**Background**

University laboratory halls and small workshops cut single parts and short runs from sheet metal. They want their own enclosed flatbed fibre laser cutter with a loading table, run by one operator while other people work nearby without eye protection. We are a small firm that builds such machines to order, each for a single customer, about ten a year. It is a middle-priced product: cost counts, but a customer also expects to repair it for many years.

**Goals**

- Cut anywhere on a standard sheet of 2500 x 1250 mm, up to 10 mm thick and 250 kg, with 1 kW of laser light.
- Move the cutting head at 50 m/min or more along and across the sheet, and at 25 m/min or more up and down.
- Keep cut parts within 0.3 mm over a metre.
- Let the operator load the next sheet while one is being cut, and change sheets in 40 s at most.
- Present sheets for loading between 0.9 and 1.25 m above the floor.
- Give access to the sheet from both long sides. One person must open the enclosure with no more than 200 N.

**Constraints**

- Floor space 7 x 3.6 m and height 3 m, with everything open and the extraction hose connected.
- Mass up to 2.5 t without sheets.
- Indoor use, one shift a day.
- Supplies in the hall: 400 V three-phase for 7 kW, compressed air at 6 bar, oxygen, nitrogen and chilled water. Smoke leaves through a hose of 200 mm bore at floor level.
- Light outside the enclosure within Class 1 of EN 60825-1; machine safety to EN ISO 11553-1.

# The design

**What a 250 kg sheet asks for**

I design each sheet carrier for 300 kg. With its own mass, estimated at 130 kg, that makes 430 kg to roll, stop and hold. The cutting force is nil, so the head's axes are sized by acceleration. The hard loads come from loading.

**Loading while it cuts**

With a single carrier the laser stands idle during loading, so there are two pallets. They must pass each other. A table that lifts level needs four synchronised corners. I put two tracks in the bed, 100 mm apart, and let the outside table pivot near its outer end. Its inner end, 1981 mm from the pivot, then serves both levels with 2.9° of tilt (1981 x sin 2.9° = 100 mm).

Each pallet's leading axle stays in the bed, engaged with an 08B chain. The gearmotor gives 37 N m on a 32.5 mm sprocket radius, about 1.1 kN. Climbing the table takes at most 4.2 kN x sin 2.9° = 0.21 kN, plus rolling resistance. A change is two runs of 2635 mm at 235 mm/s and one tilt of 1.9 s, about 24 s.

The head cuts on either level, so its vertical travel is 160 mm. The combs under the slats and the last cross tube sit 10 mm higher than the other tubes, for clearance as the pallets pass. I estimate 10 mm left with 12 mm plates on both, still to be tested.

**Holding the table under a rolling load**

The table tilts empty, but a loaded pallet rolls onto its inner end. The second axle carries three quarters of the pallet (1245/1660), 3.2 kN. At 1.98 m from the pivot that is 6.3 kN m; the table itself adds about 1 kN m.

Two 80 mm cylinders pull 2.7 kN each at 6 bar on a lever of 1.85 m, together 10 kN m. If air fails, spring-applied rod brakes grip with 5 kN each. One alone holds 9.25 kN m.

**A bed that needs no large milling machine**

A welded steel bed would need its 2.7 m rail seats machined after welding. At ten a year I prefer 80 x 80 slotted 6063 profile, sawn and drilled in jigs, on five pairs of legs 665 mm apart. Rails bolt to nut bars in the slots. The near X rail is the master. The far side plate of the gantry hangs in slots in its saddle and is tightened last, so the two rails cannot fight each other.

**Moving the head**

A ball screw 25 mm thick and 2.7 m long whirls near 640 rpm (15.4 x d/4 x 5100 m/s ÷ L²), while a 20 mm lead needs 3000 rpm for 1 m/s. Racks would work, but need accurate seats and lubrication among cutting dust. I choose AT10 steel-cord belts, 25 mm wide, on 20-tooth pulleys.

- **X:** a 3.2 N m servo through a 10:1 gearbox gives about 950 N at the belts (32 N m x 0.95 ÷ 31.8 mm). The gearbox limits the peak to 2200 N. With about 90 kg to move, rotor included, the gantry stops from 1 m/s in some 20 mm. The limit switches trip 30 mm before the buffers and hold the axis to 15 m/min from there on.
- **Both sides of X** share one motor through a cross shaft. Half the gearbox's peak, 36 N m, twists the 1652 mm steel tube by 0.007 rad, so the near side lags by 0.22 mm at full acceleration, and the elastic jaws of the two couplings add to that. Two motors would avoid this, but need electronic squaring.
- **Y:** 2.4 N m through the same gearbox gives 710 N.
- **Z:** 1.27 N m on a 10 mm lead screw gives about 710 N against less than 100 N of weight. A brake holds the head when power is off.

The six belt reversing units share one design, milled from 6061 plate in halves. Dowels pressed into the body enter a hole and a slot in the lid. The slot points at the hole, so the bearing seats line up without a forced fit.

**Doors over a wide sheet**

Side-hinged doors 2 m long would sweep the aisle, and sliding doors open only half the length. Four gull-wing doors open side and roof together. Each has one gas spring; should it leak, the door falls on whoever leans in, so a self-latching stay must prop the other end. A long door's weight exceeds the gas by an estimated 193 N m when shut, so the first lift is 193/1.2 = 160 N. The panes are laser filter acrylic, OD 6 at 1070 nm; ordinary acrylic must not replace them.

Pads at a door's ends alone would leave 8 mm open under it, so a rubber strip fills that gap along its whole width. The short doors' gussets have their corners cut only behind the rails, for a cut of a quarter of their width would leave openings of 18 mm beside the pane. The two hatches in the front wall, 265 x 410 mm, have steel covers that come off only with a tool.

**Smoke, sparks and scrap**

Four welded hoppers send scrap to pans and bins on the floor. Each has three ports of 50 x 130 mm into a central duct. All twelve ports together have about two and a half times the area of the 200 mm hose, so dampers open only the bay being cut. Loose 4.76 mm plates shield the duct and lift off for scraping.

**Processes for ten a year**

No piece justifies a mould or die. Tube and profile are sawn, sheet is laser cut and bent, and plates are milled where bearings or guides need true faces. Cabin frames, pallets and table stand are welded from S235 tube. Guides, motors, gearboxes, cylinders, cutting head and source are bought.

**Cables and supply**

Leads to the head pass through two energy chains of 100 mm bend radius; the fibre is rated for 80 mm in motion. Source, motors, computer and controls add up to about 7 kW. Pallet drives do not run during cutting, so the real draw is lower. Emergency stops cut the beam and remove drive torque. Pallets and table move only while a button is held.

**Assembly and service**

The bed is bolted and levelled first, then come extraction, X drive, lower tracks, table and lower pallet. The upper tracks and the upper pallet go in above them. The gantry is built on a bench, lowered onto its blocks and squared with one coupling hub slack. Electrics follow, and the cabin comes last. Slats lift out singly, and a jack screw at the rear end of each pallet chain takes up its slack.

**Check against the brief**

- **Sheet area:** just met for reach, 2500 x 1500 mm. There is no spare lengthwise, so a full sheet must lie exactly in place, overhanging the pallet's rear end by about 15 mm. The entry curtain is dragged inward by a pallet and must be pulled back by hand before the last 400 mm are cut. Forgotten, it can catch fire: a powered shutter, wired into the laser's interlock, must replace it. Its room and its share of the 40 s have to be worked out.
- **Thickness and load:** designed for 300 kg, which bends a pallet's side tubes to 32 MPa over the rear axle (290 N m ÷ 9.1 cm³), against 235 MPa for S235; passing clearance and cutting 10 mm with 1 kW to be tested. That is about the limit in mild steel with oxygen, and too thick in stainless steel or aluminium: which metals does the buyer need at 10 mm? Tipped parts must be cleared before a change.
- **Speed:** met by calculation, 60 m/min in X and Y and 30 m/min in Z, but missed in the last 26 mm at each end of X and Y, where the limit switches allow 15 m/min. Across, 1500 - 52 = 1448 mm stay fast, enough for the sheet; lengthwise a cure needs a longer bed and cabin. Will the buyer accept 15 m/min there?
- **Accuracy:** to be tested. Gearbox play of 5 arcmin is 0.05 mm at the belt; twist in the cross shaft and its couplings adds to it in hard acceleration. So does the stretch of the belts, which has to be worked out together with their pitch error.
- **Sheet change:** met by calculation without the shutter, about 24 s plus starts and stops; that leaves the shutter less than 16 s to open and close. The second pallet is loaded outside while the first is being cut.
- **Loading height:** met, about 1005 to 1130 mm, within 900 to 1250 mm.
- **Access and door force:** both sides open; 160 N estimated, to be tested. Open doors hang at about 1.97 m, and the long ones sag lower at one end, so tall people must stoop. Longer springs must lift them clear of heads; their force and the pull to open and to close have to be worked out.
- **Space:** met, within 7 x 3.6 x 3 m. Length is 6.1 m, width 3.2 m with doors and hose, height 2.5 m with doors open. Longer springs raise that, but even upright doors stay below 3 m (1.70 + 1.25 = 2.95 m).
- **Mass:** estimated at 1.7 t, possibly 1.9 t; to be weighed.
- **Power:** met by addition. Without the pallet drives, the ratings come to about 5.9 kW while cutting, which leaves 1.1 kW of the hall's 7 kW for motor losses.
- **Other supplies:** air, oxygen, nitrogen and water have their couplings, and the 200 mm smoke hose ends at floor level. The flows they need are still to be calculated.
- **Repair and life:** belts, guides and bearings are bought and can be replaced. How long they last at one shift a day isn't shown; their loads and running hours must be set against the makers' ratings.
- **Class 1 and machine safety:** missed while bays and the rear below the entry stand open, and to be tested once they are closed. The shutter, the open rear below it, the near bays left open around the enclosures, the gap of 128 to 207 mm between cabin and floor, the gap of up to 44 mm around the smoke duct, the 5 mm gaps at the ends of every door, the 6 mm gap along its hinges, the 35 mm gap in the roof between neighbouring doors, the roof's gaps of 30 mm before the rear pane and 16 mm above the front wall's top rail, 3 mm slits around the bay panels and the service panel and 2 mm slits beside the short doors' lower panes are the places to measure first. Before that, sheet steel must close the rear below the shutter, the floor gap and the bays around the enclosures, leaving the emergency stops there in reach, and overlap the other gaps, with baffled inlets for air. Covers that come off to empty pans and bins must switch off the beam.
- **Cost:** not costed; parts and labour must be priced for ten a year before release.

Two further compromises remain. Each pallet is towed from one side and guided by its wheel flanges, and the open hoppers draw in much room air. Both stay open until I have calculated the side force on the flanges and the air speed left at the cut; if that is too low, the hoppers need closed bottoms.

**Stray light and heavy doors**

The model below doesn't yet have the shutter, the steel covers that Class 1 still needs, the latching stays or the longer springs. All four hold up its release.

design.py (build123d, millimetres) builds the pieces and their assembly, and ends with product, the parts list, where each made piece names the folder of its shop programs. Part 1 of 7:

FILE: design.py
"""Enclosed flatbed fibre laser cutter: belt-driven gantry on a profile bed, gull-wing cabin, two pallets and a tilting loading table."""

import math
from functools import cache
from itertools import combinations, cycle

from build123d import *


# Stock: sheet gauges, plate and inch tube
THIN, SHEET, TRAY_T, THICK, STRAP, PLATE, HEAVY = 1.52, 1.9, 2.28, 3.04, 4.76, 6.35, 9.53
INCH = 25.4
TUBE, POST, BASE_TUBE = INCH, 2 * INCH, 3 * INCH
WALL, STOUT_WALL = 2, 3.2
PANE = 4
PLAY, TIGHT, END_TAP = 0.06, 0.03, 25  # off the shaft of a running fit; on that of a press fit; depth of an M8 hole in a shaft's end
SIDES = (-1, 1)  # near, far
CLEAR = {3: 3.4, 4: 4.5, 5: 5.5, 6: 6.6, 8: 9}
PILOT, PANE_HOLE, SLEEVE_HOLE = 3.3, 6.2, 12.5  # for a tapping screw 4.2; with room for the pane to grow; for a crush sleeve
RIVET_NUT = {5: (7, 12), 8: (11, 17)}  # hole and length
PITCH = {3: 0.5, 4: 0.7, 5: 0.8, 6: 1, 8: 1.25, 12: 1.75, 16: 2, 22: 1.5, 24: 3}

# Slotted profile, 40 grid, slot 10
PROFILE, GRID = 80, 40
HALF, SLOT = PROFILE / 2, GRID / 2
SLOT_MOUTH, SLOT_LIP, SLOT_WIDE, SLOT_DEEP, CORE = 10.2, 4.5, 20, 12.5, 6.8
SINK_D, SINK, CORE_TAP = 14, SLOT_DEEP, 30
DIAGONAL = [(-SLOT, -SLOT), (SLOT, SLOT)]

# Bed
BED_X, BED_Y, LEG_PITCH = 1660, 960, 665
LEG_X = [BED_X + k * LEG_PITCH for k in range(-2, 3)]
BAY_X = [x + LEG_PITCH / 2 for x in LEG_X[:-1]]
BEAM_Z, BEAM_LENGTH, BASE_Z = 1125, 2760, 140
BED_LENGTH = 4 * LEG_PITCH + PROFILE
BED_IN, BED_OUT, BED_REAR = BED_Y - HALF, BED_Y + HALF, LEG_X[-1] + HALF
LEG_LENGTH, LEG_Z = BEAM_Z - BASE_Z - PROFILE, (BEAM_Z + BASE_Z) / 2
CROSS_Z = (260, 675)
GUSSET, GUSSET_T, GUSSET_HOLE = 80, 9, 50
FOOT_PLATE_T = 1.25 * INCH
FOOT_PLATE_Z = BASE_Z - HALF - FOOT_PLATE_T

# Extraction
SHIM = 2  # the welded hoppers and the duct go in with this gap at each end, which is shimmed to suit
DUCT, DUCT_SECTIONS, DUCT_LENGTH = 200, 3, BED_LENGTH + 2 * SHIM
DUCT_Z = CROSS_Z[1] + HALF + DUCT / 2
PORT_X, PORT, GATE_STROKE = (-180, -70, 40), (50, 130), 55
GATE_X, GATE_HEIGHT = (-285, 100), 190
GATE_PINS = [(x, y) for x in (-190, 50) for y in (-82, 82)]
GATE_OPEN = (0, GATE_STROKE, 0, 0)
DAMPER_X, DAMPER_LENGTH, DAMPER_AXIS, DAMPER_HOLES = 175, 100, 18, [(15, -16), (85, 16)]
HOPPER_TOP, HOPPER_BOTTOM, HOPPER_Y, HOPPER_MOUTH, HOPPER_LEAN = 910, 215, 780, 600, 14
HOPPER_LENGTH = LEG_PITCH - PROFILE - 2 * (THIN + SHIM)
HOPPER_HOLES = [(y, CROSS_Z[1] + SLOT) for y in (-450, 450)]
AIR_HOLE, AIR_HOLE_Y = 20, 160
SHIELDS, SHIELD_Y, SHIELD_TAB, SHIELD_TABS = 4, (-180, 106), (30, 4), (-250, 250)
CAP_HOLES = [(y, -DUCT / 2 - SLOT) for y in (-70, 70)]
SPIGOT_D, SPIGOT_LENGTH = 8.75 * INCH, 285

# Elbow, hose and scrap bins
ELBOW_D, ELBOW_R, ELBOW_GORE, ELBOW_LEG, ELBOW_ROLL = 225, 165, 75, 155, 28
HOSE_BORE, HOSE_D, HOSE_RIB = 200, 216, 22
HOSE_WAY = [(-225, 305, 250), (-290, 470, 128), (-285, 680, 112), (-245, 980, 111), (-150, 1380, 111), (20, 1570, 111), (320, 1640, 111)]
BIN, BIN_X, BIN_Y = (930, 460, 190), 495, (-510, 365)
PAN_WIDTH, PAN_HEIGHT, PAN_Y, SHORT_PAN, LONG_PAN = 880, 80, 570, (1010, 1595), (1725, 2925)
PAN_GRIP, PAN_GRIP_Z = (120, 28), 52

# Profile rails: width, height, screw, counterbore, its depth; block width, height, length, hole grid along and across
GUIDES = {25: (23, 22, 6, 11, 9, 48, 40, 84, 35, 35), 20: (20, 17.5, 5, 9.5, 8.5, 44, 30, 77.5, 36, 32), 15: (15, 15, 4, 7.5, 5.3, 34, 28, 61.4, 26, 26)}
RAIL_PITCH, BLOCK_TAP = 60, {25: 8, 20: 6, 15: 5}  # depth of the threads in HGH blocks
X_RAIL_HOLES, Y_RAIL_HOLES, Z_RAIL_HOLES = 45, 31, 5
X_RAIL, Y_RAIL, Z_RAIL = 2730, 1850, 290
NUT_BAR = (9 / 16 * INCH, PLATE)

# Belt axes: AT10 x 25 on pulleys of 20 teeth
PULLEY_TEETH, BELT_PITCH, PULLEY_D, BELT_T, BELT_WIDTH = 20, 10, 61.8, 2.5, 25
UNIT_LENGTH, UNIT_RISE, UNIT_TOP = 120, 33, 54  # the pulley's axis lies UNIT_RISE above the beam's
UNIT_POCKET_R, UNIT_POCKET, UNIT_EYE = 38, 18, 38
BEARING_BORE, BEARING_D, BEARING_WIDTH = 25, 47, 12  # 6005
BEARING_SEAT, BEARING_JOURNAL = BEARING_D + 0.01, BEARING_BORE + 0.01  # H7 and k6: the halves slide over the outer rings by hand
BEARING_FLOOR, LEAD_IN = UNIT_POCKET + BEARING_WIDTH + 0.1, 0.8  # the pair floats 0.2
UNIT_SCREWS, UNIT_DOWELS, UNIT_DOWEL_D, UNIT_SINK = [(-48, 42), (48, 46)], [(-48, -32), (24, 46)], 5, 20
DOWEL_DEPTH, DOWEL_SLIP, DOWEL_SLOT = 10, UNIT_DOWEL_D + 0.03, 7  # the dowels are tight in the body; the lid slips over them with a hole and a slot that points at it
HUB_D, HUB_BORE, HUB_LENGTH = 30, 16, 68
STUB_JOURNAL = HUB_BORE + 0.01  # k6: the key carries the torque, and a tighter stub would swell the hub under its bearing
HUB_KEY, STUB_KEY = (25, 8, 7, 4), (25, 5, 5, 3)  # DIN 6885: length, width, height, depth in the shaft
STUB_KEY_AT, HUB_STUB, STUB_COLLAR, STUB_SPAN, HUB_KEYWAY = 17, (-42, 32), 6, (-20, 40), HUB_BORE / 2 + 2.3
# A jaw coupling at each end of the cross shaft takes up its run-out; the gantry is set square with one clamp hub slack
SHAFT_COUPLING, SHAFT_END, SPIDER = (55, 78), 25, 18  # diameter and length, bore, room between the shaft ends
STUB_SETBACK = STUB_SPAN[1] + SPIDER - HUB_STUB[0]
CROSS_SHAFT_D = 1.5 * INCH
GEARBOX_PILOT, GEARBOX_RECESS, GEARBOX_PCD, GEARBOX_LENGTH = 52, 5, 62, 90  # size 70 planetary
GEARBOX_ROOM = GEARBOX_PILOT + 0.5  # the gearbox is centred by its shaft in the hub
SERVO_80, SERVO_60 = (80, 70, 90, 19, 35, 6), (60, 50, 70, 14, 30, 5)  # flange, pilot, bolt circle, shaft, its length, screw
SERVO_FLANGE = 10
BELT_TOP = UNIT_RISE + PULLEY_D / 2 + BELT_T
CLAMP_LENGTH, CLAMP_WIDTH, CLAMP_HEIGHT, WASHER_T = 160, 3 * INCH, 1.125 * INCH, 1.6
CLAMP_HOLES = [(x, y) for x in (-55, 55) for y in (-22, 22)]
# Each end of a belt lies in a toothed jaw; two screws draw the sliding jaw toward the fixed one, to 1100 N in the belt
FIXED_HOLES, SLIDING_HOLES, TAKE_UP = CLAMP_HOLES[:2], CLAMP_HOLES[2:], 12
JAW, JAW_T, JAW_TEETH, DRAW_SCREW_AT, DRAW_HOLE = (8, 78), 12, 7, 32, 7
TOOTH_GAP, TOOTH_HEIGHT, TOOTH_FLANK = 5.5, 2.5, 25  # the gap at its floor, for an AT10 tooth with a tip of 5 and flanks at 25 degrees
TOOTH_MOUTH = TOOTH_GAP + 2 * TOOTH_HEIGHT * math.tan(math.radians(TOOTH_FLANK))
STOP_HOLES, BELT_HOLE, BELT_HOLE_Z = [(-SLOT, 18), (SLOT, 42)], 30, 24
AXIS_BUFFER, AXIS_BUFFERS, BUFFER_Z, BUFFER = 20, (-27, 27), 36, 12
OVERRUN, SWITCH, SWITCH_HOLES = 4, 17, (-5.25, 5.25)  # the absolute encoders end the working travel, and the buffers are met OVERRUN past it
BRAKING = 30  # a limit switch trips this far before the buffers, and holds its axis to 250 mm/s from there on; the gantry stops from full speed in 20
X_TRIP, Y_TRIP = (edge + OVERRUN - BRAKING for edge in (73, 86))  # from the middle of the carriage to the switch that its leading guide block trips

# Gantry
GANTRY_X, X_TRAVEL = 1385, (-990, 1510)
GANTRY_LENGTH, END_WIDTH, SADDLE_T, MILLED = 1980, 176, 20, 12
SADDLE_Z = BEAM_Z + BELT_TOP + CLAMP_HEIGHT
GANTRY_Z = SADDLE_Z + SADDLE_T + HALF
SIDE_Y, SIDE_BOTTOM = BED_OUT + GUIDES[25][6], 1060
X_BLOCKS, SADDLE_EDGE_HOLES = (-44, 44), (-72, -52, 52, 72)
SIDE_COVER_HOLES = [(55, 40), (55, -55)]
SIDE_FLOAT = 4  # the near X rail is the master; the far one is shimmed parallel to it, and the far side plate is tightened last, in slots
SADDLE_BEAM_HOLES = [(x, y) for x in (-SLOT, SLOT) for y in (-25, 12)]
TRAY_FRONT, TRAY_Z, TRAY_LENGTH, TRAY_HOLES = 1110, 1193, 905, (-420, 0, 420)
TRAY_DUCT_Y, TRAY_DUCT_LENGTH, TRAY_DUCT_HOLES = 450, 680, (-280, 280)
VALVE_X, VALVE_Y, VALVE_HOLES, JUNCTION_Y = 1285, (230, 360), (-32, 32), 620

# Energy chains
CHAIN_R, CHAIN_HEIGHT, CHAIN_WIDTH, CHAIN_LINK, CHAIN_T = 100, 36, 100, 38, 1.5
CHAIN_TAB, CHAIN_HOLES = 30, (-30, 30)
Y_CHAIN_X, Y_CHAIN_BEND, Y_CHAIN_RUNS = 1170, -650, (720, 205)
X_CHAIN_Y, X_CHAIN_BEND, X_CHAIN_RUNS, TROUGH_Z = 1130, 850, (840, 520), 905
TROUGH_X, TROUGH_LENGTH, TROUGH_WALL = 1000, 1520, 3
ARM_WIDTH, ARM_DROP, ARM_HOLES = 70, 28, (-20, 20)

# Carriage and Z slide; y is measured from the laser beam, heights from the Y rails
HEAD_Y, Y_TRAVEL, Z_RANGE = -400, (-350, 1150), (-112, 48)
CARRIAGE_WIDTH, CARRIAGE_SHIFT, Y_BLOCKS = 200, 30, (-60, 60)
CARRIAGE_Y = HEAD_Y + CARRIAGE_SHIFT
Y_RAIL_Z = GANTRY_Z + SLOT
CHEEK = HALF + GUIDES[20][6]
BRIDGE_Z = GANTRY_Z + BELT_TOP + CLAMP_HEIGHT
BACK_X, BACK_Z = GANTRY_X + CHEEK + MILLED, (-132, 185)  # all of the carriage lies above the raised nozzle
BRIDGE_HOLES, CHEEK_HOLES = (-86, -30, 26), (-60, 0, 60)
Z_RAIL_Y, Z_RAIL_Z, Z_BLOCKS = (-35, 35), 13, (11, 75)
SLIDE_X, SLIDE_T, SLIDE_Y, SLIDE_Z = BACK_X + GUIDES[15][6], 10, (-55, 68), (-133, 107)  # its skirt screens the rails from spatter
SCREW_X, SCREW_Y, SCREW_LEAD = BACK_X + 25, 100, 10
SUPPORT_Z, SUPPORT_HOLES = 97, [(y, z) for y in (-23, 23) for z in (6, 19)]  # BK12
NUT_Z, NUT_HEIGHT, NUT_EDGE_HOLES = 0, 30, [(61, 8), (61, 22)]
NUT_D, NUT_PCD, MOTOR_PLATE_HOLES, COUPLING_Z = 28, 38, (-62, -42), 147
Z_STOP_HOLES, Z_BUFFER_AT = (-25, 25, SCREW_Y), (SLIDE_X + SLIDE_T / 2 - SCREW_X, -55)
Z_SWITCHES, Z_SWITCH_HOLES = [(-60, -108), (-60, 142)], (-8, 8)  # they sense the guide blocks 6 below their middle, 8 before the stops
GUARD_DEPTH, GUARD_Y, GUARD_HOLES = 51, (SLIDE_Y[1] + 3, CARRIAGE_SHIFT + CARRIAGE_WIDTH / 2 + THIN), (-110, 50)
CHEEK_EARTH = (0, 60)
HEAD_HOLES, HEAD_DEPTH, HEAD_FLANGE, PLUG_TOP = [(y, z) for y in (-46, 46) for z in (-68, 12)], 70, 8, 395
HEAD_X, HEAD_PORTS = SLIDE_X + SLIDE_T + HEAD_DEPTH / 2, (150, 258, 276)
HOOD_Z, HOOD_HOLES = (90, 240), (142, 172)
MAST_AT, MAST_WIDTH, MAST_HOLE = (21, 300), 64, 36  # an ear of the hood carries the fibre, hoses and leads to the head
HOOD_X, CHEEK_X = GANTRY_X - CHEEK, GANTRY_X - CHEEK - MILLED
GAUGE_AT, AMPLIFIER_AT, FITTING_HOLES = (-65, 165), (50, 200), (-14, 14)

# Pallets
AXLE_X, PALLET_BAY, PALLET_TRAVEL, CROSS_TUBE = 520, 830, 2635, 1.5 * INCH
AXLE_SPAN, CROSS_TUBES = 2 * PALLET_BAY, [k * PALLET_BAY for k in range(4)]
AXLES = (0, AXLE_SPAN)
KEEPER_X, KEEPER_HOLES, KEEPER_GAP = (490, 3200), range(-1160, 1161, 290), 2  # holds the upper pallet's leading wheels down all along their way, as the upper track does the lower's
PALLET_Y, AXLE_D, AXLE_END = 829, 0.75 * INCH, 872.5
WHEEL_D, WHEEL_WIDTH = 56, 42.5
BUFFER_D, BUFFER_STUD = 30, 8  # a pair stops a loaded pallet from full speed
LOWER_TRACK, UPPER_TRACK = 927, 1027  # running faces
TRACK_X, TRACK_Y, TRACK_LEVELS = (480, 3205), BED_IN - HALF, (0, UPPER_TRACK - LOWER_TRACK)
KEEPER_Z = UPPER_TRACK + WHEEL_D + KEEPER_GAP
TRACK_BAR = (3 / 8 * INCH, 9 / 16 * INCH)  # the wheels run on a steel bar that stands in the profile's slot
TRACK_DROP = TRACK_BAR[1] - SLOT_DEEP + SLOT  # from a running face to the axis of its profile
TRACK_SCREW_X = [x + s * SLOT for x in LEG_X[1:] for s in SIDES]
HANGER, HANGER_X, HANGER_HOLES = (80, 38), TRACK_X[0] - 35, [(-28, 0), (5, 0)]
SLAT_PITCH, SLATS_A_BAY, TOOTH, TEETH, TOOTH_DEPTH, SLAT_Z = 61, 13, 50, 31, 26, (-5, 50)
COMB_Y = [k * (PALLET_Y - POST - STRAP / 2) for k in (-1, 0, 1)]
HEADROOM = 10  # the combs and the last cross tube stand this much higher underneath, so that a plate of 12 on the other pallet passes; the slats are notched to suit
SHEET_Z = UPPER_TRACK + WHEEL_D / 2 + SLAT_Z[1]
WORK_T = 1.21
NOZZLE_Z = SHEET_Z + WORK_T + 1

# Pallet drives: 08B chain on sprockets of 16 teeth
LINK, SPROCKET_TEETH, ROLLER_D, DOG_ROLLERS, DOG_REACH = 12.7, 16, 8.5, 7, 5
SPROCKET_R = LINK / 2 / math.sin(math.pi / SPROCKET_TEETH)
SPROCKET_X, SPROCKET_SPAN, ROLLER_CHAIN_Y = 430, 222 * LINK, TRACK_Y + SLOT
CHAIN_OFFSET, SPROCKET_SCREW_AT, GUIDE_SEAT = BED_IN - ROLLER_CHAIN_Y, 11, 2.4
GUIDE_NECK, GUIDE_FOOT = SLOT_MOUTH - 0.6, SLOT_LIP + 0.4  # the slide strip is pushed along its slot with play between and under the lips
SPROCKET_BORE, SPROCKET_KEY, SPROCKET_PLAY = 19, 6, 0.03  # the sprocket slides by hand onto the shaft and its DIN 6885 key; a set screw bears on the key
GEARMOTOR_PCD, DRIVE_PLATE_HOLES, TENSION_HOLES = 87, (90, 150), (-140, -80)
TENSION_X, TENSION_WIDTH, TENSION_T, IDLER_THREAD = (-190, 26), 1.5 * INCH, INCH / 2, 28
SPACER, SPACER_D, SPACER_RIM = ROLLER_CHAIN_Y - PLATE / 2 - AXLE_END, (18, 30), 3

# Loading table, sizes as it lies level
PIVOT_X, PIVOT_Z, TILT = 5200, 800, 2.9
TAIL_ROOM = 10.5  # the lower pallet ends this much further along the tilted table than the upper one along the level table
TABLE_TRACK_X, TABLE_TRACK_Y, CHAIR_HEIGHT = (3219, AXLE_X + PALLET_TRAVEL + CROSS_TUBES[-1] + POST / 2 + TAIL_ROOM + BUFFER), 859, 1.75 * INCH
TABLE_STOP_REACH, TABLE_STOP_T, TABLE_BUFFER_Z = 100, INCH / 2, WHEEL_D / 2 + HEADROOM
TABLE_X, TABLE_Y = (3310, PIVOT_X + HALF), 880
TABLE_Z = UPPER_TRACK - POST - CHAIR_HEIGHT - HALF
TABLE_CROSS_X, CHAIR_X, CHAIR_HOLES = (3450, 4325, PIVOT_X), (3320, 3950, 4560, 5160), (28, 58)
COVER_X, COVER_Y, COVER_Z, COVER = (3450, 5220), -960, 1098, 4 * INCH
COVER_END = 220  # butt welded on, since the whole cover is too long for the mill
WINDOW_X, WINDOW = [3785 + 290 * k for k in range(5)], (112, 48)
BRACKET_X, BRACKET_WIDTH = (3570, 4115, 4660), 130
BUTTON_BOX_X, BUTTON_BOX_HOLES, PALLET_SWITCH_X = 5020, (-122, 122), 3840
PALLET_SIGHT = 30  # the pallet switch looks up at this angle, over the track, to the side of the pallet
BUTTON_BOX, STATION_STOP_AT, SIGHT_HOLE, SIGHT_Z = (215, 150, 110), (35, 45), 20, -14  # the sight holes lie 29 above the sheet
STAND_Y, STAND_Z, STAND_TOP, OUTRIGGER = 320, 160, 835, 1020
BRACE_REACH = 340
TIE_HOLES = [(y, CROSS_Z[0] - STAND_Z + z) for y, z in DIAGONAL]
PIN_D, BUSH_D, BOSS_D, BOSS_LENGTH, CLEVIS_GAP = 25, 32, 42, 88, 92
PIVOT_PLAY, CLEVIS_SHIFT = 0.3, 1  # both bosses are welded on one mandrel, and the pins' play covers the weld's pull; each clevis is slid up to one end of its bush
CLEVIS_FACE = CLEVIS_GAP / 2 + PLATE + CLEVIS_SHIFT
BUSH_TIGHT = 0.045  # r6
PIN_HEAD, EYE_D, EYE_WIDTH, SLEEVE_RIM, SLEEVE_BORE = (34, 5), 20, 20, (30, 5), 12.5
TRUNNION_D, TRUNNION_PIN, TRUNNION_SPAN = 20, 20, 110  # ISO 15552 MT4 for a bore of 80
FORK_GAP, FORK_T, FORK_BRIDGE, FORK_BRIDGE_X, FORK_HOLES = TRUNNION_SPAN + 1, 15.88, (INCH, 3 * INCH), -85, (-20, 20)
LIFT_X, LIFT_Y, LIFT_Z = 3350, BED_OUT - FORK_GAP / 2, 1150
LIFT_SEAT, LIFT_BORE, LIFT_RIM = 25, TRUNNION_D + 0.05, 4  # a bronze boss closes to size as it is pressed in
PISTON_Z, LIFT_PORTS = (110, 140), (60, 102, 232)  # rod brake, rod end, cap end
LIFT_ARM_HOLES = [(LEG_X[-1] - LIFT_X + x, z) for x in (-SLOT, SLOT) for z in (-410, -250, -90)]
LIFT_PLATE_HOLES = [(x, z) for x in (-28, 28) for z in (-SLOT, SLOT)]

# Cabin
CABIN_LENGTH, CABIN_Y = 3160, 1270
FRAME_Y, FRAME_IN = CABIN_Y - POST / 2, CABIN_Y - POST
FRONT_X, MIDDLE_X, REAR_X = SHEET + TUBE / 2, 1033, CABIN_LENGTH - TUBE / 2
STATIONS = (FRONT_X, MIDDLE_X, REAR_X)
SIDE_LENGTH, SIDE_X = REAR_X - FRONT_X - TUBE, (FRONT_X + REAR_X) / 2
POST_Z, SILL_TOP, SILL, SKIRT_TOP, SKIRT = (100, 1675), 1000, 3 * INCH, 185, 2.25 * INCH
BAY_POST_X, BAY_POST_DEPTH = (1020, 1683, 2346), 1.25 * INCH
OPENING_Z = (SKIRT_TOP, SILL_TOP - SILL)
OPENINGS = list(zip([FRONT_X + TUBE / 2] + [x + POST / 2 for x in BAY_POST_X], [x - POST / 2 for x in BAY_POST_X] + [REAR_X - TUBE / 2]))
TAB, TAB_HOLE, PANEL_GAP, PANEL_DEPTH = 30, 13, 3, 20
LOCK_Z, HANDLE_Z, HANDLE = 763, 693, (170, 32)
REAR_FOOT_X, FOOT_NUT_T = 3085, 0.75 * INCH
SKIRT_EARTH_X, RAIL_EARTH_Y = 1090, -900
TRUNK_X, TRUNK_Z = (1000, 3105), 860
REAR_BAR_X, REAR_BAR, REAR_BAR_Z, REAR_TOP_Z = REAR_X - TUBE, 2.25 * INCH, (235, 715), 1326
CURTAIN_Z, CURTAIN_T, CURTAIN_R, CURTAIN_SWEEP, STRIP = REAR_TOP_Z - REAR_BAR / 2, 1.5, 600, 46, 46
CURTAIN_HOLES, CURTAIN_DRAGGED = range(-1050, 1051, 300), (-890, 500)
PANE_RAIL_Y, PANE_RAIL_BOLTS, PANE_RAIL_ROW = (23, 1217), (-380, 380), range(-550, 551, 220)
REAR_PANE_Z, REAR_PANE_COLUMN = (REAR_TOP_Z - TUBE / 2, 1720), (1400, 1500, 1600)
LAMP_ARM, LAMP_ARM_Y, LAMP_ARM_Z = 130, -1235, 1655
ROOF_Z, RIDGE_Z, KING_X = 1665, 1885, (FRONT_X, MIDDLE_X, 1720, 2420, REAR_X)
ROOF_TIE_WIDTH, ROOF_TIE_HOLES = 20, (-12, 12)  # straps that hold the spine down against the gas springs
RAFTER_SLOPE, RAFTER_LENGTH, KNEE_LENGTH, RAFTER_BOLTS = 9, 1200, 130, (1115, 1170)
EAR, EAR_HOLES, FRONT_POST_HOLES = (70, 40), [(-15, 0), (15, 0)], (215, 310, 850, 945)
FRONT_RAIL_Z, FRONT_POST_Y, SEAM_Y, SEAM_Z, SEAM = (360, 1045, 1624), 265, 275, (160, 372, 1045, 1660), 1
WINDOW_Z, WIDE_WINDOW_Y, MIDDLE_WINDOW_Y, PANE_LAP = (1153, 1582), (390, 1205), (-208, 208), 12
HATCH_Y, HATCH_Z, NOTCH_Z, COLLAR_Z, COLLAR_HOLE = (345, 610), (390, 800), 207, 833, 276
HATCH_LAP = 16
NICHE_Y, NICHE_Z, NICHE_DEPTH, NICHE_FLANGE, NICHE_SCREW = (-1160, -317), (1127, 1555), 90, 32, 20
NICHE_ROW, NICHE_COLUMN = [100 * k for k in range(-4, 5)], [95 * k for k in range(-2, 3)]
SHELF_Y, SHELF_DEPTH, SHELF_T, SHELF_BRACKET_Y = (-1245, -275), 340, 18, (-1185, -300)
SHELF_Z = SEAM_Z[2] - SHELF_T
SHELF_HOLES, SHELF_WALL_HOLES, SHELF_FLANGE_HOLE = (-260, -60), (-35, -115), 18
MONITOR_Y, MONITOR_HOLES, CONSOLE_CABLE_Y, CONSOLE_CABLE_HOLE = -900, (-70, 70), -1110, 36
SCREEN = (376, 301)
ISOLATOR_Z, ISOLATOR_HOLES = 1145, (-147, 147)

# Gull-wing doors
SHORT_DOOR, LONG_DOOR = (32, 1015), (1050, 3130)
SHORT, LONG = SHORT_DOOR[1] - SHORT_DOOR[0], LONG_DOOR[1] - LONG_DOOR[0]
DOOR_Y, PAD = CABIN_Y - TUBE / 2, 8
DOOR_BOTTOM, DOOR_TOP = SILL_TOP + PAD + TUBE / 2, ROOF_Z + TUBE / 2
DOOR_MIDDLE, STILE = (DOOR_BOTTOM + DOOR_TOP) / 2, DOOR_TOP - DOOR_BOTTOM - TUBE
MULLION_X, GRIP_Z = (LONG - TUBE) / 6, (1204, 1114)
HINGE_Y, HINGE_Z, HINGE_RAIL_Y, HINGE_LENGTH, HINGE_HOLES = 28, ROOF_Z + TUBE + 7, 44, 150, (-50, 50)
HINGE_REACH, LEAF = HINGE_RAIL_Y - HINGE_Y, 3
SHORT_HINGES, LONG_HINGES = (-385, 385), (-930, 0, 930)
PANE_PITCH, DOOR_GUSSETS = 114, (50, 125)
SHORT_ROW, LONG_ROW, STILE_ROW = ([PANE_PITCH * (k - (n - 1) / 2) for k in range(n)] for n in (9, 18, 5))
# The gas springs open the doors 40 degrees, to a bottom rail 1970 above the floor; a door's weight wins when it is shut, and the gas when it is open
# Each door has its spring at one end; it stands near its dead centre when the door is shut, so that this end too lies on its pad
LUG_EYE = 25
TOP_PIN_HEAD = 3  # it stays within the edge of the door, which swings past a rafter
STRUT_TOPS, STRUT_FEET = ((170, 1475), (300, 1600)), ((FRONT_POST_Y, 1120), (570, REAR_TOP_Z + REAR_BAR / 2 + LUG_EYE))  # y and z, for the short and the long doors
STRUT_X, STRUT_OPEN, STRUT_STROKE = (45, REAR_BAR_X - 7.5), 500, 200  # faces that carry the pins, extended length, stroke
FIN_Y, FIN_TIP, FIN_DEPTH = (70, 1150), 6, 38  # the rib that takes a gas spring's thrust into the roof bar
DOOR_SWITCH_X, DOOR_SWITCH_HOLES = (750, 1350), (-20, 20)

# Enclosures and what they hold: width, height, depth
CASE, CASE_WALL, CASE_DOOR = (380, 600, 195), 1.5, 15
CASE_HOLES, CASE_BOSSES = (-120, 120), [(x, y) for x in (-152, 152) for y in (-270, 270)]
CHASSIS_DEPTH, GLAND_Y, PLINTH = 178, -865, 10  # the plinth lifts the door over the skirt rail
VENT, VENT_DEPTH, VENTS = 92, 95, (-190, 190)  # cut-outs of the filter fan and its outlet
ENTRY, ENTRY_Z = (90, 130), CASE_DOOR - BED_OUT - GLAND_Y  # cut-outs of the cable entry frames
BUTTON_HOLE = 22.3
LOCK_AT, STOP_AT, SWITCHES_AT, LAMP_AT, CASE_WINDOW = (-130, 15), (45, 160), [(-10, 82), (75, 82)], (108, -12), ((-70, 68), (-120, 110))
CONTROL, POWER, DRIVES = range(3)
DEVICES = {  # enclosure, size, places on its chassis
    "Motion controller": (CONTROL, (150, 120, 60), [(-60, 165)]),
    "Height controller": (CONTROL, (90, 120, 60), [(85, 165)]),
    "Valve terminal": (CONTROL, (110, 80, 60), [(90, -175)]),
    "Breaker": (POWER, (54, 90, 75), [(-133, 165)]),
    "Drive breaker": (POWER, (54, 90, 75), [(-72, 165)]),
    "Branch breaker": (POWER, (36, 90, 75), [(-20, 165)]),
    "Source breaker": (POWER, (18, 90, 75), [(-150, -175)]),
    "Contactor": (POWER, (45, 90, 95), [(28, 165), (80, 165)]),
    "Safety relay": (POWER, (45, 100, 115), [(135, 165)]),
    "Mains filter": (POWER, (60, 140, 80), [(-100, -175)]),
    "Power supply": (POWER, (65, 125, 125), [(-15, -175)]),
    "Terminal block": (POWER, (100, 60, 60), [(90, -175)]),
    "Servo drive": (DRIVES, (60, 170, 150), [(-100, 165), (0, 165), (100, 165)]),
    "Inverter": (DRIVES, (70, 130, 130), [(-70, -175), (50, -175)]),
}
DEVICE_EAR = 8
BOARD, BOARD_T, BOARD_AT, BOARD_LIFT = (150, 100), 1.6, (-65, -175), 10
BOARD_PORTS = {"24 V in": -58, "controller": -29, "sensors": 24, "valves and lamps": 53}  # its terminal blocks
BOARD_HOLES = [(x, y) for x in (-70, 0, 70) for y in (-45, 45)]
DECK_Y, DECK_WIDTH = (-1205, -820), 420
SOURCE, SOURCE_Y, COMPUTER, COMPUTER_Y = (370, 132, 550), -895, (370, 170, 350), -1105  # x, y, z
RACK_HOLES = [(x, y) for x in (-197, 197) for y in (-45, 45)]
PENDANT_Z = 740
BED_EARTH_Z, GANTRY_EARTH_Y, TABLE_EARTH_X = 380, 950, 3560
MANIFOLD_Z, MANIFOLD_EARS, MANIFOLD_PORTS = 460, (-95, 95), (-60, -30, 0, 30, 60)


# ---------------------------------------------------------------- features

X, Y, Z = Vector(1, 0, 0), Vector(0, 1, 0), Vector(0, 0, 1)
CUT = Mode.SUBTRACT


def sin(degrees):
    return math.sin(math.radians(degrees))


def cos(degrees):
    return math.cos(math.radians(degrees))


def mid(span):
    return (span[0] + span[1]) / 2


def size(span):
    return abs(span[1] - span[0])


def spread(span, by=0):
    """A span (from, to) or a centred length, as a span that is longer at each end."""
    low, high = sorted(span) if isinstance(span, tuple) else (-span / 2, span / 2)
    return low - by, high + by


def grid(along, across):
    return [(x * along / 2, y * across / 2) for x in SIDES for y in SIDES]


def bolt_circle(d):
    return grid(d * cos(45), d * cos(45))


def row(count, pitch):
    return [pitch * (k - (count - 1) / 2) for k in range(count)]


def put(point, up=Z, along=None):
    """The place whose z points up and whose x points along."""
    return Plane(point, x_dir=along if along is not None else Y if abs(up.X) > 0.9 else X, z_dir=up).location


def block(x, y, z, mode=Mode.ADD, r=0):
    """A box over three spans, with its upright edges rounded to r."""
    x, y, z = spread(x), spread(y), spread(z)
    with BuildSketch(Plane.XY.offset(z[0])) as outline:
        with Locations((mid(x), mid(y))):
            RectangleRounded(size(x), size(y), r) if r else Rectangle(size(x), size(y))
    extrude(outline.sketch, size(z), mode=mode)


def prism(corners, span, plane=Plane.XY, mode=Mode.ADD, r=0):
    span = spread(span)
    with BuildSketch(plane.offset(span[0])) as outline:
        Polygon(*corners, align=None)
        if r:
            fillet(outline.vertices(), r)
    extrude(outline.sketch, size(span), dir=plane.z_dir, mode=mode)


def turned(*corners, mode=Mode.ADD):
    """A body of revolution about z, from its corners (diameter, z)."""
    with BuildSketch(Plane.XZ) as outline:
        Polygon(*[(d / 2, z) for d, z in corners], align=None)
    revolve(outline.sketch, Axis.Z, mode=mode)


def rods(d, points, way, length, mode=Mode.ADD):
    with Locations(*[put(point, way) for point in points]):
        Cylinder(d / 2, length, align=(Align.CENTER, Align.CENTER, Align.MIN), mode=mode)


def holes(d, points, way, depth):
    rods(d, points, way, depth, CUT)


def disc(d, z, mode=Mode.ADD):
    rods(d, [(0, 0, spread(z)[0])], Z, size(spread(z)), mode)


def pierce(d, points, t):
    """Holes through a plate that lies on z = 0."""
    holes(d, [(x, y, t) for x, y in points], -Z, t)


def counterbore(screw, points, t):
    pierce(CLEAR[screw], points, t)
    holes({4: 8, 5: 10, 6: 11, 8: 14}[screw], [(x, y, t) for x, y in points], -Z, screw + 0.5)


def slots(length, width, points, z, mode=CUT, turn=0):
    with BuildSketch(Plane.XY.offset(z[0])) as outline:
        with Locations(*points):
            SlotOverall(length, width, rotation=turn)
    extrude(outline.sketch, size(z), mode=mode)


def hexagon(flats, z, mode=Mode.ADD):
    prism([(flats / 2 / cos(30) * cos(a), flats / 2 / cos(30) * sin(a)) for a in range(0, 360, 60)], z, mode=mode)


def flange(a, b, height, t, r=None):
    """A flange bent up square, to an outside height, along the edge from a to b; the blank lies to the left."""
    r, a, b = r or t, Vector(*a), Vector(*b)
    along = (b - a).normalized()
    with BuildSketch(Plane(a, x_dir=along.cross(Z), z_dir=-along)) as section:
        with BuildLine():
            RadiusArc((0, 0), (r + t, r + t), -(r + t))
            Polyline((r + t, r + t), (r + t, height), (r, height), (r, r + t))
            RadiusArc((r, r + t), (0, t), r)
            Line((0, t), (0, 0))
        make_face()
    extrude(section.sketch, (b - a).length, dir=along)


def folded(x, y, t, south=0, east=0, north=0, west=0, r=None):
    """A sheet over the outside spans x and y, with flanges of the given heights."""
    (x0, x1), (y0, y1), bend = spread(x), spread(y), t + (r or t)
    x0, x1, y0, y1 = x0 + bend * bool(west), x1 - bend * bool(east), y0 + bend * bool(south), y1 - bend * bool(north)
    block((x0, x1), (y0, y1), (0, t))
    corners = [(x0, y0), (x1, y0), (x1, y1), (x0, y1), (x0, y0)]
    for a, b, height in zip(corners, corners[1:], (south, east, north, west)):
        if height:
            flange(a, b, height, t, r)


def along_x(section, span):
    span = spread(span)
    extrude(Plane.YZ.offset(span[0]) * section, size(span), dir=X)


def tube(length, width=TUBE, height=TUBE, wall=WALL):
    """Rectangular tube along x."""
    with BuildSketch() as section:
        RectangleRounded(width, height, 1.5 * wall)
        RectangleRounded(width - 2 * wall, height - 2 * wall, 0.5 * wall, mode=CUT)
    along_x(section.sketch, length)


def angle_bar(length, width, height, wall):
    """Angle along x, its corner on the axis."""
    prism([(0, 0), (width, 0), (width, wall), (wall, wall), (wall, height), (0, height)], length, Plane.YZ)


def mitre(x, degrees, end):
    """Saws off the start (-1) or the end (1) through x, leaning toward +x at the top."""
    split(bisect_by=Plane((x, 0, 0), z_dir=(-end * cos(degrees), 0, end * sin(degrees))))


@cache
def profile_section(height):
    slot = [(SLOT_MOUTH / 2, 1), (SLOT_MOUTH / 2, -SLOT_LIP), (SLOT_WIDE / 2, -SLOT_LIP), (SLOT_WIDE / 2, -8.6), (6.6, -SLOT_DEEP)]
    levels = row(height // GRID, GRID)
    with BuildSketch() as section:
        RectangleRounded(PROFILE, height, 3)
        with Locations(*[Location((y, s * height / 2), 90 - 90 * s) for y in (-SLOT, SLOT) for s in SIDES], *[Location((s * HALF, z), -90 * s) for z in levels for s in SIDES]):
            Polygon(*[(-u, v) for u, v in slot], *slot[::-1], align=None, mode=CUT)
        with Locations(*[(y, z) for y in (-SLOT, SLOT) for z in levels]):
            Circle(CORE / 2, mode=CUT)
        if height == PROFILE:
            Polygon(*[(u * cos(a) - v * sin(a), u * sin(a) + v * cos(a)) for a in range(0, 360, 90) for u, v in ((13, -7.5), (36, -7.5), (36, 7.5), (13, 7.5))], align=None, mode=CUT)
        else:
            Rectangle(15, 32, mode=CUT)
    return section.sketch


def profile(length, height=PROFILE):
    along_x(profile_section(height), length)


def bolt_holes(points, way):
    """M8 clearance holes right through a profile; the head passes the lips and bears on the floor of the slot."""
    holes(CLEAR[8], points, way, PROFILE)
    holes(SINK_D, points, way, SLOT_LIP + 1)


def tapped_cores(length, cores):
    for end in SIDES:
        holes(8, [(end * length / 2, y, z) for y, z in cores], X * -end, CORE_TAP)


def keyseat(key, d, z):
    length, width, _, depth = key
    with BuildSketch(Plane.YZ.offset(-d / 2 - 1)) as outline:
        with Locations((0, z)):
            SlotOverall(length, width, rotation=90)
    extrude(outline.sketch, depth + 1, mode=CUT)


def plain_tube(*sizes):
    with BuildPart() as p:
        tube(*sizes)
    return p.part


def plain_plate(x, y, t, r=0):
    with BuildPart() as p:
        block(x, y, (0, t), r=r)
    return p.part


def ring(outside, bore, z, edge=0):
    with BuildPart() as p:
        disc(outside, z)
        disc(bore, z, CUT)
        if edge:
            chamfer(p.edges().filter_by(GeomType.CIRCLE), edge)
    return p.part


X_RANGE, Y_RANGE = spread(X_TRAVEL, OVERRUN), spread(Y_TRAVEL, OVERRUN)
X_LIMITS, Y_LIMITS = [GANTRY_X + x for x in spread(X_TRAVEL, X_TRIP)], [CARRIAGE_Y + y for y in spread(Y_TRAVEL, Y_TRIP)]

# Places that follow from the table's tilt, the rafters' slope and the elbow's roll
TABLE = Pos(PIVOT_X, 0, PIVOT_Z) * Rot(0, -TILT, 0) * Pos(-PIVOT_X, 0, -PIVOT_Z)
LOWER_AXLE = Vector(AXLE_X + PALLET_TRAVEL, 0, LOWER_TRACK + WHEEL_D / 2)
PALLET_PITCH = TILT - math.degrees(math.asin(((TABLE.inverse() * Pos(LOWER_AXLE)).position.Z - UPPER_TRACK - WHEEL_D / 2) / AXLE_SPAN))
LIFT_PIN = (TABLE * Pos(LIFT_X, 0, TABLE_Z)).position
LIFT_LINE = Vector(LIFT_X, 0, LIFT_Z) - LIFT_PIN
KNEE_END = (FRAME_IN - TUBE / 2 + TUBE * sin(RAFTER_SLOPE)) / cos(RAFTER_SLOPE)
ELBOW_WAY = Vector(0, sin(ELBOW_ROLL), -cos(ELBOW_ROLL))
HOSE_START = Vector(-ELBOW_R, 0, DUCT_Z) + ELBOW_WAY * (ELBOW_R + ELBOW_LEG)


def door_swing(eye, foot):
    """The angle at which a door's gas spring is fully out."""
    top, base = (Vector(y - HINGE_Y, z - HINGE_Z) for y, z in (eye, foot))
    return math.degrees(math.acos((top.length**2 + base.length**2 - STRUT_OPEN**2) / (2 * top.length * base.length))) - top.get_angle(base)


# ---------------------------------------------------------------- bed


def bed_beam(length, cores):
    with BuildPart() as p:
        profile(length)
        bolt_holes([(leg - BED_X + x, y, HALF) for leg in LEG_X for x, y in DIAGONAL], -Z)
        if cores:
            tapped_cores(length, cores)
    return p.part


def make_x_beam():
    return bed_beam(BEAM_LENGTH, [(-SLOT, -SLOT), (SLOT, -SLOT)])


def make_base_beam():
    return bed_beam(BED_LENGTH, [])


def make_leg():
    with BuildPart() as p:
        profile(LEG_LENGTH)
        bolt_holes([(z - LEG_Z + x, y, HALF) for z in CROSS_Z for x, y in DIAGONAL], -Z)
        tapped_cores(LEG_LENGTH, grid(GRID, GRID))
    return p.part


def cross_beam(length):
    with BuildPart() as p:
        profile(length)
        tapped_cores(length, grid(GRID, GRID))
    return p.part


def make_cross_member():
    return cross_beam(2 * BED_IN)


def make_foot_plate():
    with BuildPart() as p:
        block(3 * INCH, 3 * INCH, (0, FOOT_PLATE_T))
        pierce(CLEAR[8], DIAGONAL, FOOT_PLATE_T)
        pierce(24, [(0, 0)], FOOT_PLATE_T)
    return p.part


def make_bed_track():
    with BuildPart() as p:
        profile(size(TRACK_X), GRID)
        bolt_holes([(x - mid(TRACK_X), HALF, 0) for x in TRACK_SCREW_X], -Y)
        holes(8, [(-size(TRACK_X) / 2, SLOT, 0)], X, CORE_TAP)
        holes(PILOT, [(0, -SLOT, SLOT)], -Z, GRID)
    return p.part


def make_track_bar():
    return plain_plate(size(TRACK_X), *TRACK_BAR)


def make_track_stop():  # also hangs the front ends of both tracks from the X beam
    half, reach, level = HANGER[1] / 2, HALF + SLOT - PLATE, BEAM_Z - SLOT - LOWER_TRACK
    with BuildPart() as p:
        prism([(-half, -GRID), (half, -GRID), (half, level - 60), (reach, level - half), (reach, level + half), (10, level + half), (-half, level - half)], (0, HEAVY), r=4)
        pierce(CLEAR[8] + 1, [(0, z - TRACK_DROP) for z in TRACK_LEVELS], HEAVY)
        pierce(BUFFER_STUD, [(0, z + WHEEL_D / 2) for z in TRACK_LEVELS], HEAVY)
    return p.part


def make_track_hanger():
    with BuildPart() as p:
        block(*HANGER, (0, PLATE), r=4)
        pierce(CLEAR[8], HANGER_HOLES, PLATE)
    return p.part


def make_wheel_keeper():
    with BuildPart() as p:
        angle_bar(size(KEEPER_X), 3 * INCH, 1.5 * INCH, STRAP)
        holes(CLEAR[8], [(x, 0, BEAM_Z - SLOT - KEEPER_Z) for x in KEEPER_HOLES], Y, STRAP)
    return p.part


def nut_bar(length, count, thread):
    with BuildPart() as p:
        block(length, NUT_BAR[0], (0, NUT_BAR[1]))
        pierce(thread, [(x, 0) for x in row(count, RAIL_PITCH)[::2]], NUT_BAR[1])
    return p.part


def make_x_nut_bar():
    return nut_bar(X_RAIL, X_RAIL_HOLES, 6)


def make_y_nut_bar():
    return nut_bar(Y_RAIL, Y_RAIL_HOLES, 5)


def make_switch_nut():
    with BuildPart() as p:
        block(24, NUT_BAR[0], (0, NUT_BAR[1]))
        pierce(3, [(x, 0) for x in SWITCH_HOLES], NUT_BAR[1])
    return p.part


# ---------------------------------------------------------------- extraction


def make_hopper_wall():
    half = [(HOPPER_MOUTH + 15, HOPPER_BOTTOM), (HOPPER_Y, HOPPER_TOP - 33), (HOPPER_Y, HOPPER_TOP), (DUCT / 2 + 1, HOPPER_TOP), (DUCT / 2 + 1, DUCT_Z - DUCT / 2 - 1)]
    with BuildPart() as p:
        prism([(x, z - DUCT_Z) for x, z in half] + [(-x, z - DUCT_Z) for x, z in half[::-1]], (0, THIN), r=2)
        pierce(CLEAR[8], [(x, z - DUCT_Z) for x, z in HOPPER_HOLES], THIN)
        pierce(AIR_HOLE, [(s * AIR_HOLE_Y, 0) for s in SIDES], THIN)
        block(DUCT + 2, DUCT + 2, (0, THIN), CUT, r=1)
    return p.part


def make_slag_plate():
    return plain_plate(HOPPER_LENGTH, (0, 700), THIN)


def make_hopper_ridge():
    with BuildPart() as p:
        folded(HOPPER_LENGTH, (0, 390), THIN, south=390)
    return p.part


def make_duct_section():
    with BuildPart() as p:
        folded(DUCT_LENGTH / DUCT_SECTIONS, (THIN - DUCT / 2, DUCT / 2), THIN, north=DUCT - PLATE)
    return p.part


def make_duct_floor():
    return plain_plate(DUCT_LENGTH, (PLATE - DUCT / 2, DUCT / 2), THIN)


def make_spark_shield():  # a bare wear plate over duct and dampers; it lies on two tabs and lifts off for scraping or renewal
    with BuildPart() as p:
        block(DUCT_LENGTH / SHIELDS - 4, SHIELD_Y, (0, STRAP), r=5)
        for x in SHIELD_TABS:
            block(spread((x, x), SHIELD_TAB[0] / 2 + 1), spread((-DUCT / 2, PLATE - DUCT / 2), 0.5), (0, STRAP), CUT)
    return p.part


def make_port_plate():
    bays = [x - BED_X for x in BAY_X]
    with BuildPart() as p:
        with BuildSketch():
            Rectangle(DUCT_LENGTH, DUCT)
            with Locations(*[(shield + x, DUCT / 2) for shield in row(SHIELDS, DUCT_LENGTH / SHIELDS) for x in SHIELD_TABS]):
                Rectangle(*SHIELD_TAB, align=(Align.CENTER, Align.MIN))
            with Locations(*[(bay + x, 0) for bay in bays for x in PORT_X]):
                RectangleRounded(*PORT, 6, mode=CUT)
        extrude(amount=PLATE)
        pierce(6, [(bay + x, y) for bay in bays for x, y in GATE_PINS], PLATE)
        pierce(5, [(bay + DAMPER_X + x, y) for bay in bays for x, y in DAMPER_HOLES], PLATE)
    return p.part


def make_damper_gate():
    with BuildPart() as p:
        folded(GATE_X, GATE_HEIGHT, SHEET, east=32)
        with BuildSketch():
            with Locations(*[(x - GATE_STROKE, 0) for x in PORT_X]):
                RectangleRounded(*PORT, 6)
        extrude(amount=SHEET, mode=CUT)
        slots(GATE_STROKE + 8.4, 8.4, [(x - GATE_STROKE / 2, y) for x, y in GATE_PINS], (0, SHEET))
        holes(CLEAR[8], [(GATE_X[1], 0, DAMPER_AXIS)], -X, SHEET)
    return p.part


def make_duct_outlet():
    with BuildPart() as p:
        block(DUCT + 40, (-DUCT / 2 - 35, DUCT / 2 + 20), (0, THICK), r=4)
        pierce(CLEAR[8], CAP_HOLES, THICK)
        pierce(DUCT - 6, [(0, 0)], THICK)
    return p.part


def make_duct_cap():
    with BuildPart() as p:
        block(DUCT + 8, (-DUCT / 2 - 35, DUCT / 2 + 4), (0, THICK), r=4)
        pierce(CLEAR[8], CAP_HOLES, THICK)
    return p.part


def make_spigot():
    return ring(SPIGOT_D, SPIGOT_D - 2 * WALL, (0, SPIGOT_LENGTH))


def scrap_tray(length, width, height, grips=False):
    with BuildPart() as p:
        folded(length, width, THIN, *[height] * 4)
        if grips:
            with BuildSketch(Plane.XZ) as grip:
                with Locations((0, PAN_GRIP_Z)):
                    SlotOverall(*PAN_GRIP)
            extrude(grip.sketch, width, both=True, mode=CUT)
    return p.part


def make_scrap_bin():
    return scrap_tray(*BIN)


def make_short_pan():
    return scrap_tray(size(SHORT_PAN), PAN_WIDTH, PAN_HEIGHT, grips=True)


def make_long_pan():
    return scrap_tray(size(LONG_PAN), PAN_WIDTH, PAN_HEIGHT, grips=True)

# ---------------------------------------------------------------- belt axes


def unit_half(hand, motor=False):
    """Half of a belt reversing unit, on that side of its joint face. The beam lies toward +x."""
    inward = Z * hand
    clocking, locating = (Vector(x, y) for x, y in UNIT_DOWELS)
    with BuildPart() as p:
        block(UNIT_LENGTH, (-UNIT_RISE - HALF, UNIT_TOP), (0, hand * HALF), r=3)
        with BuildSketch():
            with Locations((UNIT_LENGTH / 2, 0)):
                SlotCenterToCenter(UNIT_LENGTH, 2 * UNIT_POCKET_R)
        extrude(amount=hand * UNIT_POCKET, mode=CUT)
        holes(BEARING_SEAT, [(0, 0, 0)], inward, BEARING_FLOOR)
        turned((0, hand * UNIT_POCKET), (BEARING_SEAT + 2 * LEAD_IN, hand * UNIT_POCKET), (BEARING_SEAT - 2 * LEAD_IN, hand * (UNIT_POCKET + 2 * LEAD_IN)), (0, hand * (UNIT_POCKET + 2 * LEAD_IN)), mode=CUT)
        holes(UNIT_EYE, [(0, 0, 0)], inward, HALF)
        if hand > 0:
            holes(DOWEL_SLIP, [locating], inward, DOWEL_DEPTH)
            slots(DOWEL_SLOT, DOWEL_SLIP, [clocking], (0, DOWEL_DEPTH), turn=X.get_angle(locating - clocking))
            counterbore(6, UNIT_SCREWS, HALF)
        else:
            holes(UNIT_DOWEL_D, [clocking, locating], inward, DOWEL_DEPTH)
            holes(6, [(x, y, 0) for x, y in UNIT_SCREWS], inward, 16)
        tie = [(-UNIT_LENGTH / 2, -UNIT_RISE - SLOT, hand * SLOT)]
        holes(CLEAR[8], tie, X, UNIT_LENGTH)
        holes(SINK_D, tie, X, UNIT_SINK)
        if motor:
            disc(GEARBOX_ROOM, (hand * HALF, hand * (HALF - GEARBOX_RECESS)), CUT)
            holes(CLEAR[5], [(x, y, 0) for x, y in bolt_circle(GEARBOX_PCD)], inward, HALF)
            holes(10, [(x, y, 0) for x, y in bolt_circle(GEARBOX_PCD)], inward, UNIT_POCKET + 6)
    return p.part


def make_unit_body():
    return unit_half(-1)


def make_unit_lid():
    return unit_half(1)


def make_x_motor_body():
    return unit_half(-1, motor=True)


def make_y_motor_lid():
    return unit_half(1, motor=True)


def make_pulley_hub():
    with BuildPart() as p:
        disc(BEARING_JOURNAL, HUB_LENGTH)
        disc(HUB_D + TIGHT, 2 * UNIT_POCKET)
        disc(HUB_BORE, HUB_LENGTH, CUT)
        chamfer([e for e in p.edges().filter_by(GeomType.CIRCLE) if abs(e.center().Z) > UNIT_POCKET + 1 or e.radius > HUB_D / 2 - 1], 0.5)
        block((0, HUB_KEYWAY), STUB_KEY[1], HUB_LENGTH, CUT)  # DIN 6885 keyway for a shaft of 16
        keyseat(HUB_KEY, HUB_D, 0)
    return p.part


def make_hub_stub():
    with BuildPart() as p:
        disc(SHAFT_END, (HUB_STUB[0], 0))
        disc(STUB_JOURNAL, (0, HUB_STUB[1]))
        chamfer([p.edges().sort_by(Axis.Z)[k] for k in (0, -1)], 1)
        keyseat(STUB_KEY, HUB_BORE, STUB_KEY_AT)
    return p.part


def make_shaft_stub():
    bore = CROSS_SHAFT_D - 2 * STOUT_WALL
    with BuildPart() as p:
        disc(bore - 0.1, (STUB_SPAN[0], 0))
        disc(CROSS_SHAFT_D, (0, STUB_COLLAR))
        disc(SHAFT_END, (0, STUB_SPAN[1]))
        chamfer([p.edges().sort_by(Axis.Z)[k] for k in (0, -1)], 1)
    return p.part


def make_cross_shaft():
    return ring(CROSS_SHAFT_D, CROSS_SHAFT_D - 2 * STOUT_WALL, 2 * (BED_Y - HUB_LENGTH / 2 - STUB_SETBACK))


def make_clamp_block():
    with BuildPart() as p:
        block(CLAMP_LENGTH, CLAMP_WIDTH, (0, CLAMP_HEIGHT))
        pierce(CLEAR[6], FIXED_HOLES, CLAMP_HEIGHT)
        pierce(6 + TAKE_UP, SLIDING_HOLES, CLAMP_HEIGHT)
    return p.part


def make_belt_jaw():
    with BuildPart() as p:
        block(CLAMP_WIDTH, JAW, (-JAW_T, 0), r=1)
        block(BELT_WIDTH + 1, JAW, (-BELT_T, 0), CUT)
        with BuildSketch(Plane.XY.offset(-BELT_T)) as mouths:
            with Locations(*[(0, mid(JAW) + y) for y in row(JAW_TEETH, BELT_PITCH)]):
                SlotOverall(BELT_WIDTH + 8, TOOTH_MOUTH)
        extrude(mouths.sketch, BELT_T, mode=CUT)
        extrude(mouths.sketch, -TOOTH_HEIGHT, taper=TOOTH_FLANK, mode=CUT)
        holes(6, [(x, y, 0) for y, x in SLIDING_HOLES], -Z, JAW_T)
        holes(DRAW_HOLE, [(DRAW_SCREW_AT, JAW[0], -JAW_T / 2)], Y, size(JAW))
        holes(6, [(-DRAW_SCREW_AT, JAW[0], -JAW_T / 2)], Y, 23)
    return p.part


def make_end_stop():
    with BuildPart() as p:
        angle_bar(76, POST, POST, PLATE)
        pierce(CLEAR[8], STOP_HOLES, PLATE)
        holes(6, [(x, 0, BUFFER_Z) for x in AXIS_BUFFERS], Y, PLATE)
        holes(BELT_HOLE, [(0, 0, BELT_HOLE_Z)], Y, PLATE)
    return p.part


# ---------------------------------------------------------------- gantry, carriage and Z slide


def block_holes(guide, centres, upright=False):
    along, across = GUIDES[guide][8:]
    return [(cx + x, cy + y) for cx, cy in centres for x, y in (grid(across, along) if upright else grid(along, across))]


X_BLOCK_HOLES = block_holes(25, [(x, 0) for x in X_BLOCKS])
Y_BLOCK_HOLES = block_holes(20, [(y, 0) for y in Y_BLOCKS])
Z_BLOCK_HOLES = block_holes(15, [(y, z) for y in Z_RAIL_Y for z in Z_BLOCKS], upright=True)
X_ARM_Z, Y_ARM_Z = TROUGH_Z + 2 * CHAIN_R, TRAY_Z + 2 * CHAIN_R
Y_ARM_Y = Y_CHAIN_BEND + Y_CHAIN_RUNS[1] + CHAIN_TAB / 2
TRAY_BACK = GANTRY_X - HALF
BRIDGE_LEVEL = BRIDGE_Z + MILLED / 2 - Y_RAIL_Z


def make_gantry_beam():
    with BuildPart() as p:
        profile(GANTRY_LENGTH)
        tapped_cores(GANTRY_LENGTH, [(-SLOT, -SLOT), (SLOT, -SLOT)])
    return p.part


def saddle(side):
    """Both saddles have the fixed jaw at the front, so that tensioning the belts doesn't skew the gantry."""
    give = SIDE_FLOAT * (side > 0)
    edge_holes = [(x, SIDE_Y + MILLED / 2 - BED_Y) for x in SADDLE_EDGE_HOLES]
    with BuildPart() as p:
        block(END_WIDTH, (-45, SIDE_Y + MILLED + give - BED_Y), (0, SADDLE_T), r=2)
        counterbore(8, SADDLE_BEAM_HOLES, SADDLE_T)
        pierce(CLEAR[6], [(-side * x, y) for x, y in FIXED_HOLES], SADDLE_T)
        slots(CLEAR[6] + TAKE_UP, CLEAR[6], [(-side * x, y) for x, y in SLIDING_HOLES], (0, SADDLE_T))
        if give:
            slots(CLEAR[6] + give, CLEAR[6], edge_holes, (0, SADDLE_T), turn=90)
        else:
            pierce(CLEAR[6], edge_holes, SADDLE_T)
    return p.part


def make_saddle():
    return saddle(-1)


def make_far_saddle():
    return saddle(1)


def make_side_plate():
    rail = BEAM_Z + SLOT
    with BuildPart() as p:
        block(END_WIDTH, (SIDE_BOTTOM - rail, SADDLE_Z - rail), (0, MILLED), r=2)
        counterbore(6, X_BLOCK_HOLES, MILLED)
        pierce(5, [(x, X_ARM_Z - ARM_DROP - rail) for x in ARM_HOLES], MILLED)
        pierce(8, SIDE_COVER_HOLES, MILLED)
        holes(6, [(x, SADDLE_Z - rail, MILLED / 2) for x in SADDLE_EDGE_HOLES], -Y, 18)
    return p.part


def make_side_cover():
    rail = BEAM_Z + SLOT
    with BuildPart() as p:
        block(END_WIDTH, (SIDE_BOTTOM - rail, SADDLE_Z + SADDLE_T - 1 - rail), (0, THIN), r=2)
        pierce(CLEAR[8], SIDE_COVER_HOLES, THIN)
    return p.part


def make_carriage_back():
    left, right = CARRIAGE_SHIFT - CARRIAGE_WIDTH / 2, CARRIAGE_SHIFT + CARRIAGE_WIDTH / 2
    with BuildPart() as p:
        block((left, right), BACK_Z, (0, MILLED), r=2)
        counterbore(5, [(y + CARRIAGE_SHIFT, z) for y, z in Y_BLOCK_HOLES] + [(y + CARRIAGE_SHIFT, BRIDGE_LEVEL) for y in BRIDGE_HOLES], MILLED)
        pierce(4, [(y, Z_RAIL_Z + z) for y in Z_RAIL_Y for z in row(Z_RAIL_HOLES, RAIL_PITCH)], MILLED)
        pierce(5, [(SCREW_Y + y, SUPPORT_Z + z) for y, z in SUPPORT_HOLES], MILLED)
        pierce(3, [(y, z + step) for y, z in Z_SWITCHES for step in Z_SWITCH_HOLES], MILLED)
        holes(5, [(SCREW_Y + y, BACK_Z[1], MILLED / 2) for y in MOTOR_PLATE_HOLES], -Y, 16)
        holes(5, [(y, BACK_Z[0], MILLED / 2) for y in Z_STOP_HOLES], Y, 16)
        for edge, way in ((left, X), (right, -X)):
            holes(4, [(edge, z, MILLED / 2) for z in HOOD_HOLES], way, 11)
        holes(4, [(right, z, MILLED / 2) for z in GUARD_HOLES], -X, 11)
    return p.part


def make_carriage_cheek():
    top = BRIDGE_Z - Y_RAIL_Z
    with BuildPart() as p:
        block(CARRIAGE_WIDTH, (-24, top), (0, MILLED), r=2)
        counterbore(5, Y_BLOCK_HOLES, MILLED)
        pierce(5, [(CARRIAGE_Y - Y_ARM_Y + y, Y_ARM_Z - ARM_DROP - Y_RAIL_Z) for y in ARM_HOLES] + [CHEEK_EARTH], MILLED)
        holes(5, [(y, top, MILLED / 2) for y in CHEEK_HOLES], -Y, 16)
    return p.part


def make_carriage_bridge():
    with BuildPart() as p:
        block((-CHEEK - MILLED, CHEEK), CARRIAGE_WIDTH, (0, MILLED), r=2)
        pierce(CLEAR[6], [(x, y) for y, x in FIXED_HOLES], MILLED)
        slots(CLEAR[6] + TAKE_UP, CLEAR[6], [(x, y) for y, x in SLIDING_HOLES], (0, MILLED), turn=90)
        pierce(CLEAR[5], [(-CHEEK - MILLED / 2, y) for y in CHEEK_HOLES], MILLED)
        holes(5, [(CHEEK, y, MILLED / 2) for y in BRIDGE_HOLES], -X, 16)
    return p.part


def make_z_motor_plate():
    edge = BACK_X - MILLED - SCREW_X
    with BuildPart() as p:
        block((edge, 32), (-72, 30), (0, MILLED), r=2)
        pierce(SERVO_60[1], [(0, 0)], MILLED)
        pierce(5, bolt_circle(SERVO_60[2]) + [Z_BUFFER_AT], MILLED)
        pierce(CLEAR[5], [(edge + MILLED / 2, y) for y in MOTOR_PLATE_HOLES], MILLED)
    return p.part
